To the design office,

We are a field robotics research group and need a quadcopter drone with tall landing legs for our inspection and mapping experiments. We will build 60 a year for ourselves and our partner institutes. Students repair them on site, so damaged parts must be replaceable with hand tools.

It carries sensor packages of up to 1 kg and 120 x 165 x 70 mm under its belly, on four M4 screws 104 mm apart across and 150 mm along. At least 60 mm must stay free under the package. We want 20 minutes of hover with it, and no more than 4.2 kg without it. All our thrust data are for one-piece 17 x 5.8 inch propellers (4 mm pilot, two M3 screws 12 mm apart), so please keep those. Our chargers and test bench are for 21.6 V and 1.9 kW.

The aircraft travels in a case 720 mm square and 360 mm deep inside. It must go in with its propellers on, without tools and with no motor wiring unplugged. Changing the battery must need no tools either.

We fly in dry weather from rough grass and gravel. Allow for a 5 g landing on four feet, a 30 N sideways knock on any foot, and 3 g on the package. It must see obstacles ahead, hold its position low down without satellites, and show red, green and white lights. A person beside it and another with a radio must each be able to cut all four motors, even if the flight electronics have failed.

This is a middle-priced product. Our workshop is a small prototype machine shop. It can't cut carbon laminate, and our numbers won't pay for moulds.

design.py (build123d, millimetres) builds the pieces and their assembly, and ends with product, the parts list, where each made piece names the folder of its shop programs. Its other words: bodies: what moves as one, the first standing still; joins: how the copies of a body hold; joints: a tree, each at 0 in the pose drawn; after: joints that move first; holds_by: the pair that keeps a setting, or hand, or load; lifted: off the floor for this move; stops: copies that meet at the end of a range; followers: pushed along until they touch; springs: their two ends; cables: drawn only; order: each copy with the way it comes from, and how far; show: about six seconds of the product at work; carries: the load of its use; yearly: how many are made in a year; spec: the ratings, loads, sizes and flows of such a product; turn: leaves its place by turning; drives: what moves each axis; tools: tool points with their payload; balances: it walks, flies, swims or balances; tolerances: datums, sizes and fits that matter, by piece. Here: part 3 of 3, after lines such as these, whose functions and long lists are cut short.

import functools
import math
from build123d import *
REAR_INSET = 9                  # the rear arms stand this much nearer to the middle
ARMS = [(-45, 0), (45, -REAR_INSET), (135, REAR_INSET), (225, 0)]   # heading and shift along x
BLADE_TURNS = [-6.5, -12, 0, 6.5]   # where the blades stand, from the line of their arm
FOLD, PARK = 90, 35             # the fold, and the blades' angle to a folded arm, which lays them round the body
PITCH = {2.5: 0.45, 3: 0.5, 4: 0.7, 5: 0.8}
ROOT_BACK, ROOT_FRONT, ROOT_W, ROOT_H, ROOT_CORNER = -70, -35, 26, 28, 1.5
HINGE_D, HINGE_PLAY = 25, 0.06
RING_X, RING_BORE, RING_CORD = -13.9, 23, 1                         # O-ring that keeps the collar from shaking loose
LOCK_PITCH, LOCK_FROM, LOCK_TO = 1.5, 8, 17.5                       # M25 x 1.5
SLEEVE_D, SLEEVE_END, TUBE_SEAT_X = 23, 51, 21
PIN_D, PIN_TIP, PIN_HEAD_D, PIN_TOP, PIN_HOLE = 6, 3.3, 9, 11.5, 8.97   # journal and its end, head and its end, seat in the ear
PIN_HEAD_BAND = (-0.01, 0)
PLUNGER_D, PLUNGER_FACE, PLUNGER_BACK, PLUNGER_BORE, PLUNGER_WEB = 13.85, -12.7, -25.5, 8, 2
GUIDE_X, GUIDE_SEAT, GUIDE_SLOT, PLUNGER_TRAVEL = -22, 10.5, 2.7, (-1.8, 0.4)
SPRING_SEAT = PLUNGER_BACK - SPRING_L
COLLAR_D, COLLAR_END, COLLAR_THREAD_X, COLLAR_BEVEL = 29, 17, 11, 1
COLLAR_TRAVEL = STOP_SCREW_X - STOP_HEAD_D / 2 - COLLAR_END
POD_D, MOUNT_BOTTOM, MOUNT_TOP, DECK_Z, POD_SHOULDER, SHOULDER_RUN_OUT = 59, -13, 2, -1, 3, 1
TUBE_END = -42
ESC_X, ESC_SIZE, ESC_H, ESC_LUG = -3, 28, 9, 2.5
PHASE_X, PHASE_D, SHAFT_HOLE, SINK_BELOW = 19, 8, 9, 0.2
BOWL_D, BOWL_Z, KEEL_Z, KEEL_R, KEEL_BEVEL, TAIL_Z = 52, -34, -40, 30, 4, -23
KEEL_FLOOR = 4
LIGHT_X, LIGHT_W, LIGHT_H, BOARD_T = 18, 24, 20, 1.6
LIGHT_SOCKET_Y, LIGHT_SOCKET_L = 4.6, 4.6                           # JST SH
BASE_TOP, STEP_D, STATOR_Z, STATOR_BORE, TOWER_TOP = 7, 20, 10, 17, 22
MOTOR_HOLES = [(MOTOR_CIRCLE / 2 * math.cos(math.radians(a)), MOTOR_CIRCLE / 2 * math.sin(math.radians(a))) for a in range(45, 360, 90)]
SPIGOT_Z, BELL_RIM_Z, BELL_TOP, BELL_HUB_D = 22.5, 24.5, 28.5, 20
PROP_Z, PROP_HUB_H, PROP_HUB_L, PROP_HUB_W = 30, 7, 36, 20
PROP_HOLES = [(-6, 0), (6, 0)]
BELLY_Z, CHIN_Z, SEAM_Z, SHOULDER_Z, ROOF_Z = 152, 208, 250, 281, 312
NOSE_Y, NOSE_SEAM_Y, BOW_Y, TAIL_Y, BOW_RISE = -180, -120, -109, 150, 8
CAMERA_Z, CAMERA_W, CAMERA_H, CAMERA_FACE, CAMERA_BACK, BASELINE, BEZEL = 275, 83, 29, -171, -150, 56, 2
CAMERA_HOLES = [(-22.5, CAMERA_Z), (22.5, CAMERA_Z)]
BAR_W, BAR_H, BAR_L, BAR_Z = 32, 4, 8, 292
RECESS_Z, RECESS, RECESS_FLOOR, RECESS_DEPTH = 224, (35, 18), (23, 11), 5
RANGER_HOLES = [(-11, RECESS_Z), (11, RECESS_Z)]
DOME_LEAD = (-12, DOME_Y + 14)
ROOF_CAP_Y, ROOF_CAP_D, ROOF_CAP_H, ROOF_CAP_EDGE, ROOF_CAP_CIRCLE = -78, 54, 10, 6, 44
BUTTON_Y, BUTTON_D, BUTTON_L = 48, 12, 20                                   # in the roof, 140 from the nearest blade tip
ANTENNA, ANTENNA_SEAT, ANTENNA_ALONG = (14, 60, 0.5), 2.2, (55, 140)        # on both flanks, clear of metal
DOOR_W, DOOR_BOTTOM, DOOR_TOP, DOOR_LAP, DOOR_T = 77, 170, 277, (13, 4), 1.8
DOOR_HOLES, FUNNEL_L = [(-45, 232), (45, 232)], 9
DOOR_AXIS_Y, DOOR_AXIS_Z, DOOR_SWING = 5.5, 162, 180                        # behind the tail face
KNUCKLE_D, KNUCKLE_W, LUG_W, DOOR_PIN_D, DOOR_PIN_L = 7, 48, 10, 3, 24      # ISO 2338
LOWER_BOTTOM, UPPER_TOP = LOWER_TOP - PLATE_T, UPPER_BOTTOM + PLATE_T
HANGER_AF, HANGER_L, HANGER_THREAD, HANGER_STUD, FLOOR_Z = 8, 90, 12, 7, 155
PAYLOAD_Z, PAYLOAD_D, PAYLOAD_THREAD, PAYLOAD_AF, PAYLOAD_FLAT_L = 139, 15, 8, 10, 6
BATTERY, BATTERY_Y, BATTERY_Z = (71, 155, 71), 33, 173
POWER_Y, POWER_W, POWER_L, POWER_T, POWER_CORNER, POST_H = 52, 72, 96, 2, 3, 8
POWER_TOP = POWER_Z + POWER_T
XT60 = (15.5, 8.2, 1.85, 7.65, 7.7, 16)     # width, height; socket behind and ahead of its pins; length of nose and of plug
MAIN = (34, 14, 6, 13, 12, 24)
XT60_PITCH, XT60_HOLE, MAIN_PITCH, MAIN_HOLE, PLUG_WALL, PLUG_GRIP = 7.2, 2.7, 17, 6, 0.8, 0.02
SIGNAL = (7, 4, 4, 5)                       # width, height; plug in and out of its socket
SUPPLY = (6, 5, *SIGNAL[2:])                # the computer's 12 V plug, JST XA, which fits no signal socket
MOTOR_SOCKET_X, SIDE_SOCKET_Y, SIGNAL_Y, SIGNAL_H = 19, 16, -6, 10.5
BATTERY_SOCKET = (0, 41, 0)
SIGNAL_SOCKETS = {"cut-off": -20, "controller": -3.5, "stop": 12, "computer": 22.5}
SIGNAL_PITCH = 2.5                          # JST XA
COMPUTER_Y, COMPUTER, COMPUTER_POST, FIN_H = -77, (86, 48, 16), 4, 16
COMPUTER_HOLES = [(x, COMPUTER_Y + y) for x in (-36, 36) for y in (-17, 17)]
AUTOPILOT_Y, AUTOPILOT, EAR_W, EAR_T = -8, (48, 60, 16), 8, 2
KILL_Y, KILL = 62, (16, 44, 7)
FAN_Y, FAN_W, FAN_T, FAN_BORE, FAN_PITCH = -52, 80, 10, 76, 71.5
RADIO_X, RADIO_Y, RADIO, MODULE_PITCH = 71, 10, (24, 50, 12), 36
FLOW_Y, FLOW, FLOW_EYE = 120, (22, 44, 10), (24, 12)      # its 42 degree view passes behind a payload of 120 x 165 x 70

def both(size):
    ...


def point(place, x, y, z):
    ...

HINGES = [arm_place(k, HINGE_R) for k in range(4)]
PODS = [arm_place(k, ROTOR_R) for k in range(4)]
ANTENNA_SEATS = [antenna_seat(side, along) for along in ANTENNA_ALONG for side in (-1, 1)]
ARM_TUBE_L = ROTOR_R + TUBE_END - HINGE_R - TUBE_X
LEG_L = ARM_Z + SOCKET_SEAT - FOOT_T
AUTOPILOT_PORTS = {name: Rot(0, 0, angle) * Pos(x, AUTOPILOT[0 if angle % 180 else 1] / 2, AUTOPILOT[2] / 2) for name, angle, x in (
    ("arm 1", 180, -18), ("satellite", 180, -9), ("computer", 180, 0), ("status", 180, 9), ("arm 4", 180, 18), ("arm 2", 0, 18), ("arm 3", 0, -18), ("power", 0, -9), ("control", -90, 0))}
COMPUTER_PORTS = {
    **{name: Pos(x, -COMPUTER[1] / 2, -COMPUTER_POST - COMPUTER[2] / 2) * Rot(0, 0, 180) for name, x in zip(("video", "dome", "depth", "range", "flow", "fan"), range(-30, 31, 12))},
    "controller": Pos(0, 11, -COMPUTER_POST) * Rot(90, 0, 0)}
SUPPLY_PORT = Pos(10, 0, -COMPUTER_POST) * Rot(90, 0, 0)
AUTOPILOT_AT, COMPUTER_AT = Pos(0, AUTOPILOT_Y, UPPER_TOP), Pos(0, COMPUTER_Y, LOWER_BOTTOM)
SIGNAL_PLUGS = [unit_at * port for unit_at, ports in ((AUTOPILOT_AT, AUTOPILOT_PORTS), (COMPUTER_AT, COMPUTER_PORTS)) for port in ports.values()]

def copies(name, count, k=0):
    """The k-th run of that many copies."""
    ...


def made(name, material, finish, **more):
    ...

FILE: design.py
def standard(size, *names, finish="blackened steel"):
    return {name: {"bought": size, "finish": finish} for name in names}


def unit(name, what, grams, material="ABS", finish="black plastic", **more):
    return {name: {"bought": what, "grams": grams, "material": material, "finish": finish, **more}}


def thread(d, start, end, male=False, pitch=None):
    return {"male": male, "d": d, "pitch": pitch or PITCH[d], "from": list(start), "to": list(end)}


def rear_threads(places):
    return [thread(3, (x, CAMERA_BACK, z), (x, CAMERA_BACK - 6, z)) for x, z in places]


ALU, BLACK, BRIGHT, NYLON, CARBON = "aluminium 6061-T6", "black anodised", "aluminium", "#1c1d1f plastic", "#26282b plastic"
HARD_ALU, BRONZE, YELLOW = "aluminium 7075-T6", "phosphor bronze", "#e8c020 plastic"
CAMERA_UNIT = "stereo depth camera with colour sensor, USB 5 V 3 W"
MOTOR = "brushless outrunner motor 4410, 24N28P, 380 rpm/V, 22 V 30 A, balanced, 4 x M3 on a 25 mm circle"
QUARTER_TURN = "captive sprung quarter-turn fastener with wing head and locking detent, 200 N"
MODULE_THREADS = [thread(3, (0, y, 0), (0, y, 6)) for y in both(MODULE_PITCH)]
STANDOFF_THREADS = [thread(3, (0, 0, 0), (0, 0, 8)), thread(3, (0, 0, ROOT_H), (0, 0, ROOT_H - 8))]
PIECES = {
    **made("Upper shell", "PA12", NYLON), **made("Lower shell", "PA12", NYLON), **made("Roof cap", "PA12", NYLON), **made("Battery door", "PA12", NYLON),
    **made("Pod cover", "PA12", "#2a2c2e plastic"), **made("Foot", "PA12", NYLON), **made("Vent mesh", "fabric", "black fabric"),
    **made("Upper plate", HARD_ALU, BLACK), **made("Lower plate", HARD_ALU, BLACK), **made("Camera bracket", ALU, BLACK), **made("Payload post", ALU, BLACK),
    **made("Tube liner", ALU, BLACK), **made("Leg plate", HARD_ALU, BLACK),
    **made("Battery rail", "aluminium 5052-H32", BRIGHT),
    **made("Arm root", HARD_ALU, BLACK), **made("Hinge bush", BRONZE, "bronze"), **made("Hinge pin", "stainless steel 303", "stainless steel"),
    **made("Detent plunger", BRONZE, "bronze"), **made("Detent spring", "spring steel", "zinc steel"),
    **made("Arm knuckle", HARD_ALU, BLACK, threads=[thread(HINGE_D, (LOCK_TO, 0, 0), (LOCK_FROM, 0, 0), True, LOCK_PITCH)]),
    **made("Lock collar", ALU, BLACK, threads=[thread(HINGE_D, (COLLAR_END, 0, 0), (COLLAR_THREAD_X, 0, 0), False, LOCK_PITCH)]),
    **made("Motor mount", ALU, BLACK), **made("Clamp cap", ALU, BLACK), **made("Leg socket", ALU, BLACK), **made("Propeller plate", ALU, BLACK),
    **made("Red lens", "PC", "#ff3b22 plastic", folder="light_lens"), **made("Green lens", "PC", "#4cff3c plastic", folder="light_lens"),
    **made("White lens", "PC", "clear", folder="light_lens"),
    **made("Power board", "FR4", "green plastic"), **made("Light board", "FR4", "white plastic"),
    **unit("Arm tube", f"woven carbon tube 20 x 18, cut to {ARM_TUBE_L} and drilled by its supplier", 15, "carbon fibre", CARBON),
    **unit("Leg tube", f"woven carbon tube 16 x 14, {LEG_L:g} long", 15, "carbon fibre", CARBON),
    **unit("Anticlockwise propeller", "carbon propeller 17 x 5.8 inch, anticlockwise", 27, "carbon fibre", NYLON),
    **unit("Clockwise propeller", "carbon propeller 17 x 5.8 inch, clockwise", 27, "carbon fibre", NYLON),
    **unit("Motor base", MOTOR, 20, ALU, BRIGHT, threads=[thread(3, (x, y, MOUNT_TOP), (x, y, BASE_TOP)) for x, y in MOTOR_HOLES]),
    **unit("Motor bell", MOTOR, 14, ALU, BRIGHT, threads=[thread(3, (x, y, PROP_Z), (x, y, SPIGOT_Z)) for x, y in PROP_HOLES]),
    **unit("Stator", MOTOR, 58, "electrical steel M270-35A", "copper"), **unit("Magnet ring", MOTOR, 38, "mild steel S235", "blackened steel"),
    **unit("Motor shaft", MOTOR, 5, "stainless steel 420", "stainless steel"),
    **unit("Speed controller", "brushless speed controller 6S 40 A, isolated input, 5 V output, with thermal pad", 26, ALU, BLACK),
    **unit("Battery", "lithium-ion battery pack 6S3P of 45 A 21700 cells, 21.6 V 15 Ah, 135 A steady, 180 A in bursts, with fuse, protection board and thermistor", 1410, finish="#27508c plastic"),
    **unit("Battery socket", "keyed right-angle board socket with 8 mm contacts, 120 A steady, 180 A in bursts", 16, "PA6", "black plastic"),
    **unit("Battery plug", "keyed anti-spark plug with 8 mm contacts, 120 A steady, 180 A in bursts", 16, "PA6", "black plastic"),
    **unit("Motor socket", "XT60PW-F board socket, 30 A steady, 60 A in bursts", 4, "PA6", YELLOW), **unit("Motor plug", "XT60U-M plug, 30 A steady, 60 A in bursts", 3, "PA6", YELLOW),
    **unit("Signal plug", "keyed latching signal plug, 1.25 mm pitch", 0.2, "PA6", "white plastic"),
    **unit("Supply plug", "keyed latching plug JST XA, two ways, 2.5 mm pitch, 3 A", 0.3, "PA6", "white plastic"),
    **unit("Computer", "companion computer 12 V 10 W with heat sink and JST XA supply inlet", 110, ALU, BRIGHT,
           threads=[thread(3, (x, y - COMPUTER_Y, 0), (x, y - COMPUTER_Y, -6)) for x, y in COMPUTER_HOLES]),
    **unit("Flight controller", "flight controller 5 V 2.5 W with barometer and two inertial units on a built-in 30 Hz isolator", 45, finish="#d9661f plastic"),
    **unit("Cut-off receiver", "radio cut-off receiver with its own microcontroller and heartbeat output, 868 MHz, 5 V 0.2 W", 5, threads=MODULE_THREADS),
    **unit("Telemetry radio", "video and telemetry radio 2.4 GHz, 20 Mbit/s, two antennas, 12 V 3 W", 30, threads=MODULE_THREADS),
    **unit("Control receiver", "control receiver 868 MHz, 5 V 0.5 W", 15, threads=MODULE_THREADS),
    **unit("Video antenna", "self-adhesive strip antenna 2.4 GHz with coaxial lead", 1), **unit("Receiver antenna", "self-adhesive strip antenna 868 MHz with coaxial lead", 1),
    **unit("Flow sensor", "optical flow and range sensor 5 V 0.5 W", 10, threads=MODULE_THREADS),
    **unit("Satellite receiver", "satellite receiver with compass, 5 V 0.3 W", 16, finish="#c9b79a plastic"),
    **unit("Depth camera", CAMERA_UNIT, 55, ALU, "#0c0c0e plastic", threads=rear_threads(CAMERA_HOLES)),
    **unit("Stereo lens", CAMERA_UNIT, 1, "glass", "#9aa0a4 plastic"), **unit("Colour lens", CAMERA_UNIT, 1, "glass", "#202428 plastic"),
    **unit("Rangefinder", "laser rangefinder 5 V 0.4 W", 8, finish="#2c2e31 plastic", threads=rear_threads(RANGER_HOLES)),
    **unit("Dome camera", "dome camera, USB 5 V 1.5 W", 35, finish="#0c0c0e plastic"),
    **unit("Status bar", "LED status bar 5 V 0.3 W", 2, "PC", "#b8bcc0 plastic"),
    **unit("Fan", "fan 80 x 80 x 10, 12 V 1.5 W", 35), **unit("Fan guard", "domed wire fan guard 80", 12, "mild steel S235", "blackened steel"),
    **unit("Stop button", "latching push button switch M12, changeover, sealed, 36 V 2 A", 6, finish="#c0281e plastic", threads=[thread(BUTTON_D, (0, 0, 0), (0, 0, -10), True, 0.75)]),
    **unit("Button nut", "panel nut M12 x 0.75", 1, "brass C360", "nickel", threads=[thread(BUTTON_D, (0, 0, 0), (0, 0, 2.5), False, 0.75)]),
    **unit("Standoff", "hexagon standoff M3 x 28", 1.6, ALU, BRIGHT, threads=STANDOFF_THREADS),
    **unit("Battery stop", "hexagon standoff M3 x 28", 1.6, ALU, BRIGHT, threads=STANDOFF_THREADS),
    **unit("Hanger", f"hexagon standoff M5 x {HANGER_L}, male and female", 13, ALU, BRIGHT,
           threads=[thread(5, (0, 0, 0), (0, 0, -HANGER_STUD), True), thread(5, (0, 0, HANGER_L), (0, 0, HANGER_L - HANGER_THREAD))]),
    **unit("Stud ferrule", QUARTER_TURN, 1, ALU, BLACK), **unit("Door stud", QUARTER_TURN, 3.5, "stainless steel 303", "stainless steel"),
    **unit("Stud catch", "knurled press-in receptacle for a quarter-turn stud", 1.5, "stainless steel 303", "stainless steel"),
    **standard("ISO7380 M3x6", "Lower frame screw", "Upper frame screw", "Rail screw", "Battery stop screw", "Board screw", "Computer screw", "Camera screw", "Bracket screw"),
    **standard("ISO7380 M3x6", "Controller screw"), **standard("ISO7380 M3x8", "Belly screw", "Hull screw", "Shell screw", "Dome screw"),
    **standard("ISO7380 M3x20", "Fan screw"), **standard("ISO7380 M5x10", "Hanger screw"), **standard("TAPPING 2.2x9.5", "Roof cap screw", "Fairing screw"),
    **standard("ISO4762 M2.5x5", "Tube screw", "Guide screw", finish="stainless steel"), **standard("ISO4762 M2.5x6", "Speed controller screw"), **standard("ISO4762 M2.5x8", "Cover screw"),
    **standard("ISO4762 M2.5x10", "Clamp screw", finish="stainless steel"), **standard("ISO7380 M2.5x8", "Leg screw", finish="stainless steel"),
    **standard("ISO10642 M3x8", "Motor screw"), **standard("ISO10642 M3x16", "Propeller screw"),
    **standard("ISO10511 M3", "Fan nut", finish="zinc steel"), **standard("CLINCH M3", "Rail nut", "Deck nut", finish="zinc steel"),
    **standard("STANDOFF M3x8", "Board post", finish="zinc steel"), **standard("INSERT M3x6", "Hull insert", "Bracket insert", "Dome insert", finish="brass"),
    **standard(f"ISO2338 {DOOR_PIN_D}x{DOOR_PIN_L}", "Door pin", finish="stainless steel"),
    **unit("Locking pellet", "nylon thread-locking pellet 3 x 3", 0.03, "PA6", "white plastic"),
    **unit("Battery pad", "self-adhesive EPDM foam disc 16 x 8", 0.2, "foam", "black rubber"),
    **unit("Battery foam", "self-adhesive strip of soft polyurethane foam (30 kPa at 25 %), 50 x 15 x 6.5, skived and faced with PTFE tape", 0.6, "foam", "black rubber"),
    **unit("Root grommet", "slit push-in grommet for a 19 mm hole and a 7 mm bundle", 1.5, "rubber", "black rubber"),
    **standard(f"ORING {RING_BORE}x{RING_CORD}", "Collar O-ring", finish="black rubber"),
}

LENSES = ["Red lens-1", "White lens-1", "White lens-2", "Green lens-1"]

PROPELLERS = ["Anticlockwise propeller-1", "Clockwise propeller-1", "Anticlockwise propeller-2", "Clockwise propeller-2"]
UP, DOWN, AFT, FORE = (0, 0, 1), (0, 0, -1), (0, 1, 0), (0, -1, 0)
OUT = [point(Rot(0, 0, heading), 1, 0, 0) for heading, _ in ARMS]
UNLOCKED = COLLAR_TRAVEL / LOCK_PITCH * 360
PARKED = [(turn - PARK) if k % 2 else (PARK - turn) for k, turn in enumerate(BLADE_TURNS)]      # rotor angles for folding


def of(k, **counts):
    """The copies on arm k, as Piece_name=count."""
    return [copy for name, count in counts.items() for copy in copies(name.replace("_", " "), count, k)]


def put(what, way=None, travel=40):
    step = {"put": [what] if isinstance(what, str) else what}
    return step | {"from": list(way), "travel": travel} if way else step


def group(name, *steps):
    return {"group": name, "steps": list(steps)}


def arm_joins(k):
    one = lambda name: f"{name}-{k + 1}"
    pairs = [("Arm tube", "Arm knuckle", "glue"), ("Arm tube", "Motor mount", "clamp"), ("Arm tube", "Clamp cap", "clamp"), ("Leg tube", "Leg socket", "glue"),
             ("Leg tube", "Foot", "glue"), ("Light board", "Pod cover", "glue"), ("Root grommet", "Arm root", "press"), ("Locking pellet", "Arm knuckle", "press")]
    pressed = [("Hinge pin", "Arm root"), ("Hinge bush", "Arm knuckle")]
    return [*[[one(a), one(b), how] for a, b, how in pairs], *[[copy, one(seat), "press"] for name, seat in pressed for copy in copies(name, 2, k)],
            *[[copy, one("Arm tube"), "glue"] for copy in copies("Tube liner", 2, k)], [LENSES[k], one("Pod cover"), "glue"]]


def arm_steps(k):
    n, out, inward = k + 1, OUT[k], [-v for v in OUT[k]]
    pins, bushes, liners, screws = (copies(name, 2, k) for name in ("Hinge pin", "Hinge bush", "Tube liner", "Tube screw"))
    return [
        put(f"Detent spring-{n}", out, 60), put(f"Detent plunger-{n}", out), put(f"Guide screw-{n}", DOWN, 15),
        group(f"knuckle {n}", put(f"Arm knuckle-{n}"), put(bushes[0], UP, 15), put(bushes[1], DOWN, 15), put(f"Locking pellet-{n}", DOWN, 10)),
        {**put(f"Collar O-ring-{n}"), "in_place": "opened"}, put(f"@knuckle {n}", out), put(pins[0], UP, 15), put(pins[1], DOWN, 15), put(f"Lock collar-{n}", out, 70),
        group(f"tube {n}", put(f"Arm tube-{n}"), put(liners[0], inward), put(liners[1], out)),
        put(f"@tube {n}", out), put(screws[0], DOWN, 15), put(f"Root grommet-{n}", inward, 8),
        group(f"mount {n}", put(f"Motor mount-{n}"), put(of(k, Motor_base=1, Stator=1, Motor_shaft=1, Motor_bell=1, Magnet_ring=1), UP, 15), put(of(k, Motor_screw=4), DOWN, 25),
              put(f"Speed controller-{n}", DOWN, 20), put(of(k, Speed_controller_screw=2), DOWN, 20)),
        put(f"@mount {n}", DOWN, 50), put(screws[1], DOWN, 15), put(f"Clamp cap-{n}", UP), put(of(k, Clamp_screw=4), UP),
        group(f"cover {n}", put(f"Pod cover-{n}"), put(f"Light board-{n}", UP, 30), put(LENSES[k], UP, 30), put(f"Leg plate-{n}", UP), put(of(k, Fairing_screw=2), UP),
              put(f"Leg socket-{n}", DOWN, 30), put(of(k, Leg_screw=4), UP)),
        put(f"@cover {n}", DOWN), put(of(k, Cover_screw=4), DOWN, 70), put(f"Leg tube-{n}", DOWN, 30), put(f"Foot-{n}", DOWN)]


def lead(d, colour, corners, arm=None):
    """A cable along straight runs, with bends of just over three diameters; on an arm it leaves the frame at the fold."""
    corners = [Vector(c) for c in corners]
    ways = [(b - a).normalized() for a, b in zip(corners, corners[1:])]
    stops = [(corners[0], ways[0])]
    for at, before, after in zip(corners[1:], ways, ways[1:]):
        reach = 3.3 * d * math.tan(math.radians(before.get_angle(after)) / 2)
        stops += [(at - before * reach, before), (at + after * reach, after)] if reach > 0.3 else [(at, after)]
    stops.append((corners[-1], ways[-1]))
    body = lambda at: f"arm {arm + 1}" if arm is not None and (at - HINGES[arm].position).dot(Vector(OUT[arm])) > 0 else "frame"
    return {"d": d, "finish": f"{colour} rubber", "through": [[body(at), [round(v, 2) for v in at], [round(v, 3) for v in way]] for at, way in stops]}


def plug_end(port):
    """Where a lead leaves the plug in the flight controller's or the computer's socket of that name."""
    unit_name, name = port.split(" ", 1)
    place = AUTOPILOT_AT * AUTOPILOT_PORTS[name] if unit_name == "controller" else COMPUTER_AT * COMPUTER_PORTS[name]
    return point(place, 0, SIGNAL[3], 0)


def arm_leads(k):
    hinge, pod, side, front = HINGES[k], PODS[k], math.copysign(1, OUT[k][0]), OUT[k][1] < 0
    esc_back, esc_front, esc_z, plug_z = ESC_X - ESC_SIZE / 2, ESC_X + ESC_SIZE / 2, DECK_Z - ESC_H / 2, POWER_TOP + XT60[1] / 2

    def along_arm(y, z, end_z):
        """Through root, detent, fold and tube to the speed controller."""
        in_pod = ((TUBE_END - 12, z), (TUBE_END + 8, end_z), (esc_back, end_z))
        return [point(hinge, x, y, z) for x in (ROOT_BACK - 3, PLUNGER_FACE - PLUNGER_WEB, TUBE_SEAT_X - 6, SLEEVE_END)] + [point(pod, x, y, h) for x, h in in_pod]

    found = []
    for y, colour in ((1.7, "red"), (-1.7, "black")):
        pin = math.copysign(XT60_PITCH / 2, y)
        if front:
            x = side * MOTOR_SOCKET_X + pin
            start = [(x, POWER_Y - POWER_L / 2 - XT60[5], plug_z), (x, -MOTOR_SOCKET_X - side * pin * 0.4, plug_z)]
        else:
            at = POWER_Y + SIDE_SOCKET_Y + side * pin
            start = [(side * (POWER_W / 2 + XT60[5]), at, plug_z), (side * (POWER_Y + SIDE_SOCKET_Y - REAR_INSET) + 0.4 * pin, at, plug_z)]
        found.append(lead(3, colour, start + along_arm(y, -0.8, esc_z - 1.8), k))
    x, y, high = plug_end(f"controller arm {k + 1}")
    start = [(x, y, high), (x, -52, high), (side * 52, -60, 269)] if front else [(x, y, high), (x, 36, high), (side * 46, 58, 272)]
    found.append(lead(2, "white", start + [point(hinge, ROOT_BACK - 10, 0, 1.8)] + along_arm(0, 1.8, esc_z + 1)[1:], k))
    for y, colour in ((-2.4, "red"), (0, "yellow"), (2.4, "black")):
        found.append(lead(2.3, colour, [point(pod, *c) for c in ((esc_front, y, esc_z - 1), (PHASE_X, y, esc_z - 1), (PHASE_X, y, STATOR_Z - 1.8))], k))
    # the light's lead hangs in a loop, so that it is plugged in with the cover 50 below the mount
    over, socket = MOUNT_BOTTOM + 1.2, (LIGHT_X + BOARD_T + 1.5, KEEL_Z + KEEL_FLOOR + LIGHT_H / 2 + LIGHT_SOCKET_Y + LIGHT_SOCKET_L)
    for y, colour in ((0.5, "red"), (-0.5, "black")):
        loop = ((-4, DECK_Z - ESC_H), (-4, BOWL_Z), (4, BOWL_Z), (4, over), (socket[0], over), socket)
        found.append(lead(0.8, colour, [point(pod, x, y, z) for x, z in loop], k))
    return found


def frame_leads():
    high, plug_top, pack = UPPER_TOP + AUTOPILOT[2] / 2, POWER_TOP + SIGNAL_H, BATTERY_Y + BATTERY[1] / 2
    main_y, main_z = POWER_Y + BATTERY_SOCKET[1] + MAIN[3] + MAIN[5], POWER_TOP + MAIN[1] / 2
    row, computer, controller = POWER_Y + SIGNAL_Y, SIGNAL_SOCKETS["computer"], SIGNAL_SOCKETS["controller"] - 5.5
    return [
        *[lead(6.5, colour, [(x, pack, 220), (x, main_y + 22, 220), (x, main_y + 22, main_z), (x, main_y, main_z)]) for x, colour in zip(both(MAIN_PITCH), ("black", "red"))],
        lead(2.4, "grey", [(controller, row, plug_top), (controller, row, high), plug_end("controller power")]),
        lead(2.4, "red", [(computer, row, plug_top), (computer, row, 294), (34, 20, 294), (34, -48, 294), (10, COMPUTER_Y, 284), point(COMPUTER_AT * SUPPLY_PORT, 0, SUPPLY[3], 0)]),
        lead(2, "grey", [plug_end("controller computer"), (0, -66, high), plug_end("computer controller")])]


def hull_leads():
    """They are plugged in from above and through the open nose, before the canopy goes on."""
    high, port_z, row, floor = UPPER_TOP + AUTOPILOT[2] / 2, plug_end("computer fan")[2], POWER_Y + SIGNAL_Y, FLOOR_Z + 3
    cut_off, radio_top = SIGNAL_SOCKETS["cut-off"], FLOOR_Z + RADIO[2]
    feeds = [[point(Location(seat), 0, -15, z) for z in (8, ANTENNA[2])] for seat in ANTENNA_SEATS]
    coax = [[(-RADIO_X, -8, radio_top), (-RADIO_X, -8, 176)], [(RADIO[0] / 2 - RADIO_X, 20, floor - 1), (48, 20, floor - 1), (56, -28, floor - 1), (74, -34, 168)],
            [(-RADIO_X, 72, FLOOR_Z + KILL[2]), (-RADIO_X, 72, 174)], [(RADIO_X, 28, radio_top), (RADIO_X, 28, 176)]]
    cores = ((-1.5, "black"), (0, "red"), (1.5, "white"))
    control = [(RADIO_X, AUTOPILOT_Y, radio_top), (RADIO_X, AUTOPILOT_Y, 190), (82, AUTOPILOT_Y, 225), (82, AUTOPILOT_Y, high), plug_end("controller control")]

    def stop(n):
        """The core from the cut-off receiver to the n-th of its four pins: 5 V, ground, cut-off, heartbeat."""
        pin, by = cut_off + (n - 1.5) * SIGNAL_PITCH, (1.5 - n) * 1.5
        way = [(x + by, y + by, z) for x, y, z in ((-RADIO_X, 52, FLOOR_Z + KILL[2]), (-RADIO_X, 52, 190), (-83, 34, 225), (-83, 34, 276))]
        return way + [(pin, *way[-1][1:]), (pin, row, way[-1][2]), (pin, row, POWER_TOP + SIGNAL_H)]

    return [
        *[lead(1.2, "black", way + feed) for way, feed in zip(coax, feeds)],
        *[lead(1.2, colour, [(38 + x, -73, FLOOR_Z + FAN_T), (38 + x, -73, 186), (31 + x, -105, 205), (30 + x, -114, 222), (30 + x, -114, port_z), (30 + x, *plug_end("computer fan")[1:])])
          for x, colour in zip(both(1.4), ("black", "red"))],
        lead(2, "grey", [(FLOW[1] / 2, FLOW_Y, floor + 2), (42.5, FLOW_Y, floor + 2), (42.5, -58, floor + 2), (42.5, -58, 196), (18, -105, 208), (18, -116, 222), (18, -116, port_z),
                         plug_end("computer flow")]),
        lead(2.4, "grey", [(-RADIO_X, 10, radio_top), (-RADIO_X, 10, 200), (-RADIO_X, -90, port_z), (-60, -115, port_z), (-30, -115, port_z), plug_end("computer video")]),
        *[lead(1.2, colour, [(x, y + by, z) for x, y, z in control]) for by, colour in cores],
        *[lead(1.2, colour, stop(n)) for n, colour in enumerate(("red", "black", "white", "yellow"))]]


def canopy_leads():
    """Each has a loop, so that it is plugged in with the canopy held 130 above its seat."""
    high, port_z, row, stop = UPPER_TOP + AUTOPILOT[2] / 2, plug_end("computer depth")[2], POWER_Y + SIGNAL_Y, SIGNAL_SOCKETS["stop"]
    camera, status = CAMERA_Z - 5, plug_end("controller status")
    return [
        lead(2, "red", [(0, BUTTON_Y, ROOF_Z - BUTTON_L), (0, BUTTON_Y, 284.5), (0, 114, 284.5), (stop, 114, 298), (stop, row, 298), (stop, row, POWER_TOP + SIGNAL_H)]),
        lead(2, "black", [(0, ROOF_CAP_Y, ROOF_Z), (0, ROOF_CAP_Y, 302), (-72, -84, 298), (-72, -68, 298), (9, -68, 298), (9, -56, high), plug_end("controller satellite")]),
        *[lead(1, colour, [(0, CAMERA_FACE + BAR_L, BAR_Z + z), (0, -125, BAR_Z + z), (56, -110, BAR_Z + z), (56, -92, high + z), (status[0], -92, high + z), (*status[:2], high + z)])
          for z, colour in zip(both(1.2), ("black", "red"))],
        lead(3, "black", [(0, CAMERA_BACK, camera), (0, -136, camera), (44, -136, camera), (44, -114, camera), (-50, -114, camera), (-50, -127, port_z), (-6, -127, port_z),
                          plug_end("computer depth")]),
        lead(2, "grey", [(0, CAMERA_BACK, RECESS_Z), (0, -138, RECESS_Z), (52, -134, RECESS_Z), (52, -128, 256), (6, -116, 256), (6, -116, port_z), plug_end("computer range")]),
        lead(2.4, "black", [(*DOME_LEAD, CHIN_Z), (*DOME_LEAD, 218), (-56, -133, 218), (-56, -116, 218), (-18, -116, 218), (-18, -116, port_z), plug_end("computer dome")])]


product = {
    "name": "Folding quadcopter with tall legs",
    "yearly": 60,
    "balances": True,
    "pieces": PIECES,
    "bodies": {
        "frame": ["Lower plate-1"],
        "door": ["Battery door-1", *copies("Battery pad", 2), *copies("Stud ferrule", 2)],
        **{f"stud {n}": [f"Door stud-{n}"] for n in (1, 2)},
        **{f"arm {k + 1}": [LENSES[k], *of(k, Arm_knuckle=1, Hinge_bush=2, Locking_pellet=1, Arm_tube=1, Tube_liner=2, Tube_screw=2, Motor_mount=1, Clamp_cap=1, Clamp_screw=4,
                                           Speed_controller=1, Speed_controller_screw=2, Pod_cover=1, Cover_screw=4, Fairing_screw=2, Light_board=1, Leg_socket=1, Leg_plate=1,
                                           Leg_screw=4, Leg_tube=1, Foot=1, Motor_base=1, Motor_screw=4, Stator=1)] for k in range(4)},
        **{f"collar {k + 1}": of(k, Lock_collar=1) for k in range(4)},
        **{f"plunger {k + 1}": of(k, Detent_plunger=1) for k in range(4)},
        **{f"rotor {k + 1}": [PROPELLERS[k], *of(k, Motor_shaft=1, Motor_bell=1, Magnet_ring=1, Propeller_plate=1, Propeller_screw=2)] for k in range(4)}},
    # Screws that go into metal are set with medium thread locker, which no join lists
    # The detent's cam, ridge and plunger and the journals of the hinge pins are given waterproof PTFE grease at assembly and at each service.
    # "glue" is epoxy on tubes, pins and ferrules, silicone on lenses, lights and mesh, and adhesive tape under foam, antennas and the satellite receiver
    "joins": [
        *[join for k in range(4) for join in arm_joins(k)],
        *[[copy, "Lower plate-1", "press"] for copy in copies("Rail nut", 4) + copies("Board post", 4)],
        *[[copy, "Upper plate-1", "press"] for copy in copies("Deck nut", 8)],
        *[[copy, "Upper shell-1", "press"] for copy in copies("Bracket insert", 2) + copies("Dome insert", 2)],
        *[[copy, "Lower shell-1", "press"] for copy in copies("Stud catch", 2) + copies("Hull insert", 4)],
        *[[copy, "Lower shell-1", "glue"] for copy in copies("Door pin", 2) + copies("Video antenna", 2) + copies("Receiver antenna", 2)],
        *[[copy, "Flight controller-1" if n < len(AUTOPILOT_PORTS) else "Computer-1", "press"] for n, copy in enumerate(copies("Signal plug", len(SIGNAL_PLUGS)))],
        ["Supply plug-1", "Computer-1", "press"],
        *[[copy, "Upper shell-1", "glue"] for copy in copies("Vent mesh", 2) + ["Status bar-1", "Satellite receiver-1"]],
        *[[copy, "Battery door-1", "glue"] for copy in copies("Battery pad", 2) + copies("Stud ferrule", 2)],
        *[[copy, "Power board-1", "solder"] for copy in copies("Motor socket", 4) + ["Battery socket-1"]],
        *[[copy, copy.replace("plug", "socket"), "press"] for copy in copies("Motor plug", 4) + ["Battery plug-1"]],
        *[[copy, "Lower plate-1", "glue"] for copy in copies("Battery foam", 2)]],
    "joints": [
        *[joint for k, n in enumerate((1, 2, 3, 4)) for joint in (
            {"name": f"fold {n}", "type": "hinge", "on": "frame", "moves": f"arm {n}", "at": point(HINGES[k], 0, 0, 0), "axis": UP, "range": [0, FOLD],
             "after": {f"lock {n}": UNLOCKED, f"rotor {n}": PARKED[k]}, "lifted": True, "holds_by": [f"Detent plunger-{n}", f"Arm knuckle-{n}"]},
            {"name": f"detent {n}", "type": "slide", "on": "frame", "moves": f"plunger {n}", "at": point(HINGES[k], PLUNGER_FACE, 0, 0), "axis": OUT[k], "range": list(PLUNGER_TRAVEL)},
            {"name": f"lock {n}", "type": "screw", "on": f"arm {n}", "moves": f"collar {n}", "at": point(HINGES[k], 0, 0, 0), "axis": OUT[k], "pitch": LOCK_PITCH,
             "range": [0, UNLOCKED], "holds_by": [f"Collar O-ring-{n}", f"Lock collar-{n}"]},
            {"name": f"rotor {n}", "type": "hinge", "on": f"arm {n}", "moves": f"rotor {n}", "at": point(PODS[k], 0, 0, PROP_Z), "axis": DOWN if k % 2 else UP})],
        {"name": "door", "type": "hinge", "on": "frame", "moves": "door", "at": [0, TAIL_Y + DOOR_AXIS_Y, DOOR_AXIS_Z], "axis": [-1, 0, 0], "range": [0, DOOR_SWING],
         "after": {f"stud {n}": 90 for n in (1, 2)}, "holds_by": ["Door stud-1", "Stud catch-1"]},
        *[{"name": f"stud {n}", "type": "hinge", "on": "door", "moves": f"stud {n}", "at": [x, TAIL_Y + DOOR_T, z], "axis": AFT, "range": [0, 90],
           "holds_by": [f"Door stud-{n}", f"Stud ferrule-{n}"]} for n, (x, z) in enumerate(DOOR_HOLES, 1)]],
    "stops": [
        *[stop for n in (1, 2, 3, 4) for stop in (
            *[{"joint": f"fold {n}", "at": at, "between": [f"Arm knuckle-{n}", f"Arm root-{n}"]} for at in (0, FOLD)],
            {"joint": f"lock {n}", "at": 0, "between": [f"Lock collar-{n}", f"Arm root-{n}"]},
            {"joint": f"lock {n}", "at": UNLOCKED, "between": [f"Lock collar-{n}", f"Tube screw-{2 * n - 1}"]})],
        *[{"joint": "door", "at": at, "between": ["Battery door-1", "Lower shell-1"]} for at in (0, DOOR_SWING)]],
    # The head of a hinge pin is held close, so that it is tight in every reamed ear.
    "tolerances": {"Hinge pin": {"features": [{"at": [PIN_HEAD_D / 2, 0, PIN_TOP - 1], "size": list(PIN_HEAD_BAND)}]}},
    "followers": [{"joint": f"detent {n}", "between": [f"Detent plunger-{n}", f"Arm knuckle-{n}"], "toward": 1} for n in (1, 2, 3, 4)],
    "springs": [{"copy": f"Detent spring-{k + 1}", "from": ["frame", point(hinge, SPRING_SEAT, 0, 0)], "to": [f"plunger {k + 1}", point(hinge, PLUNGER_BACK, 0, 0)]}
                for k, hinge in enumerate(HINGES)],
    # 380 rpm/V gives 0.025 N m an ampere: 20 A rated, 30 A peak. Hover with the payload takes 0.28 N m at 4,200 rpm;
    #   6,200 rpm takes 0.6 N m and gives about 31 N a rotor, 2.2 times the take-off weight.
    "drives": [{"joint": f"rotor {n}", "by": [f"Stator-{n}", f"Magnet ring-{n}"], "rated": 0.5, "peak": 0.75, "speed": 6200 * 6, "brake": False} for n in (1, 2, 3, 4)],
    "tools": [{"on": "Payload post-1", "at": [0, 0, PAYLOAD_Z], "payload_kg": 1}],
    "carries": [{"on": copies("Payload post", 4), "newtons": 10}],
    # 21.6 V, 28 A in hover, 80 A rated and 120 A at the motors' peak: battery, its plug, shunts and cut-off transistors of the power board;
    #   from four XT60 sockets a 2 mm2 pair runs through each arm to its 40 A speed controller, and three phase wires from there to the stator.
    #   The motors have no brakes or encoders.
    # 12 V, 2 A, behind a fuse of its own: the computer, which feeds the fan, the video radio and, at 5 V, both cameras, the rangefinder and the flow sensor.
    #   Its lead is a 0.33 mm2 pair with a 3 A JST XA plug at each end.
    # 5 V, 2 A, behind a fuse of its own: the flight controller, which feeds the control receiver, the satellite receiver and the status bar,
    #   and sends a throttle lead through each arm.
    # 5 V, 0.5 A, behind a fuse of its own: the cut-off receiver.
    # 5 V, 0.1 A, from each speed controller: its light board.
    # The gates of the cut-off transistors are fed straight from the battery; the stop button and the cut-off receiver each short them, which cuts all four drives.
    #   The flight controller arms only while it sees the button released and the receiver's heartbeat, and disarms when the button is pressed.
    # From the root grommet to the pod the three wires of an arm share a braided sleeve against chafing, which is not drawn
    # Most signal or sensor leads of several cores are one cable here, without their ties and the plugs on the boards
    "cables": frame_leads() + hull_leads() + canopy_leads() + [cable for k in range(4) for cable in arm_leads(k)],
    "order": [
        put("Lower plate-1"), put(copies("Rail nut", 4), UP, 10), put(copies("Board post", 4), DOWN, 15),
        put(copies("Arm root", 4), UP, 20), put(copies("Standoff", 4), UP, 35), put(copies("Lower frame screw", 20), DOWN, 15),
        put(copies("Battery stop", 2), DOWN, 40), put(copies("Battery stop screw", 2), UP), put(copies("Battery foam", 2), DOWN, 20),
        put(copies("Battery rail", 2), DOWN, 15), put(copies("Rail screw", 4), DOWN, 90),
        put(copies("Hanger", 4), DOWN, 100), put(copies("Hanger screw", 4), UP), put(copies("Payload post", 4), DOWN, 20),
        group("deck", put("Upper plate-1"), put(copies("Deck nut", 8), DOWN, 10)), put("@deck", UP, 15), put(copies("Upper frame screw", 20), UP, 15),
        put("Computer-1", DOWN, 120), put(copies("Computer screw", 4), UP),
        group("power", put("Power board-1"), put(copies("Motor socket", 4) + ["Battery socket-1"], UP, 10)),
        {**put("@power"), "path": [[0, 0, 1.5], [0, 115, 0]]}, put(copies("Board screw", 4), UP),
        put(copies("Motor plug", 2), FORE, 9), put("Motor plug-3", (-1, 0, 0), 9), put("Motor plug-4", (1, 0, 0), 9),
        put("Flight controller-1", UP, 15), put(copies("Controller screw", 4), UP, 25),
        *[step for k in range(4) for step in arm_steps(k)],
        group("belly", put("Lower shell-1"), put(copies("Stud catch", 2), FORE, 10), put(copies("Hull insert", 4), UP, 15),
              *[put(copy, [round(v, 3) for v in seat.z_dir], 40) for copy, seat in zip(copies("Video antenna", 2) + copies("Receiver antenna", 2), ANTENNA_SEATS)],
              put("Fan-1", UP, 110), put("Fan guard-1", DOWN, 10), put(copies("Fan screw", 4), DOWN), put(copies("Fan nut", 4), UP, 100),
              put(["Telemetry radio-1", "Control receiver-1", "Flow sensor-1", "Cut-off receiver-1"], UP, 110), put(copies("Belly screw", 8), DOWN, 25)),
        put("@belly", DOWN, 120), put(copies("Hull screw", 4), UP),
        *[put(copy, point(Rot(*place.orientation), 0, 1, 0), 6) for copy, place in zip(copies("Signal plug", len(SIGNAL_PLUGS)), SIGNAL_PLUGS)],
        put("Supply plug-1", UP, 6),
        group("eyes", put(["Depth camera-1", *copies("Stereo lens", 2), "Colour lens-1"]), put("Camera bracket-1", AFT, 10), put("Rangefinder-1", FORE, 30),
              put(copies("Camera screw", 4), AFT, 15)),
        group("canopy", put("Upper shell-1"), put(copies("Bracket insert", 2), AFT, 50), put(copies("Dome insert", 2), DOWN, 15), put(copies("Vent mesh", 2), AFT, 70),
              put("Status bar-1", FORE, 25), put("@eyes", AFT, 70), put(copies("Bracket screw", 2), AFT, 50),
              put("Dome camera-1", DOWN, 10), put(copies("Dome screw", 2), DOWN), put("Satellite receiver-1", UP, 10), put("Roof cap-1", UP, 15),
              put(copies("Roof cap screw", 3), DOWN, 80), put("Stop button-1", UP, 25), put("Button nut-1", DOWN, 25)),
        put("@canopy", UP, 110), put(copies("Shell screw", 4), UP, 50), put("Battery-1", AFT, 200), put("Battery plug-1", AFT, 60),
        group("door", put("Battery door-1"), put(copies("Battery pad", 2), FORE, 10)),
        put("@door", AFT, 45), put("Door pin-1", (-1, 0, 0), 30), put("Door pin-2", (1, 0, 0), 30),
        *[{**put([f"Stud ferrule-{n}", f"Door stud-{n}"], AFT, 15), "turn": {"at": [x, TAIL_Y, z], "axis": AFT, "angle": 90}} for n, (x, z) in enumerate(DOOR_HOLES, 1)],
        put(PROPELLERS, UP, 20), put(copies("Propeller plate", 4), UP, 15), put(copies("Propeller screw", 8), UP, 25)],
    "show": [
        {"light": True, "seconds": 0.4},
        {"move": {f"rotor {k + 1}": 2160 + PARKED[k] for k in range(4)}, "seconds": 3, "steady": True},
        {"move": {f"lock {n}": UNLOCKED for n in (1, 2, 3, 4)}, "seconds": 1.2},
        {"move": {f"fold {n}": FOLD for n in (1, 2, 3, 4)}, "seconds": 1.6}],
    "spec": {"grams": 4200, "volts": 21.6, "watts": 1900, "mates": [[copy, "M4"] for copy in copies("Payload post", 4)],
             # full thrust on a front and a rear arm, a knock on a foot, a foot's share of a landing at 5 g, and a post's share of the payload at 3 g
             "loads": [*[{"on": f"Motor mount-{k + 1}", "newtons": 31, "way": UP, "at": point(PODS[k], 0, 0, MOUNT_TOP)} for k in (0, 1)],
                       {"on": "Foot-1", "newtons": 30, "way": OUT[1]}, {"on": "Foot-2", "newtons": 70, "way": UP},
                       {"on": "Payload post-1", "newtons": 7.5, "way": DOWN}]},
}
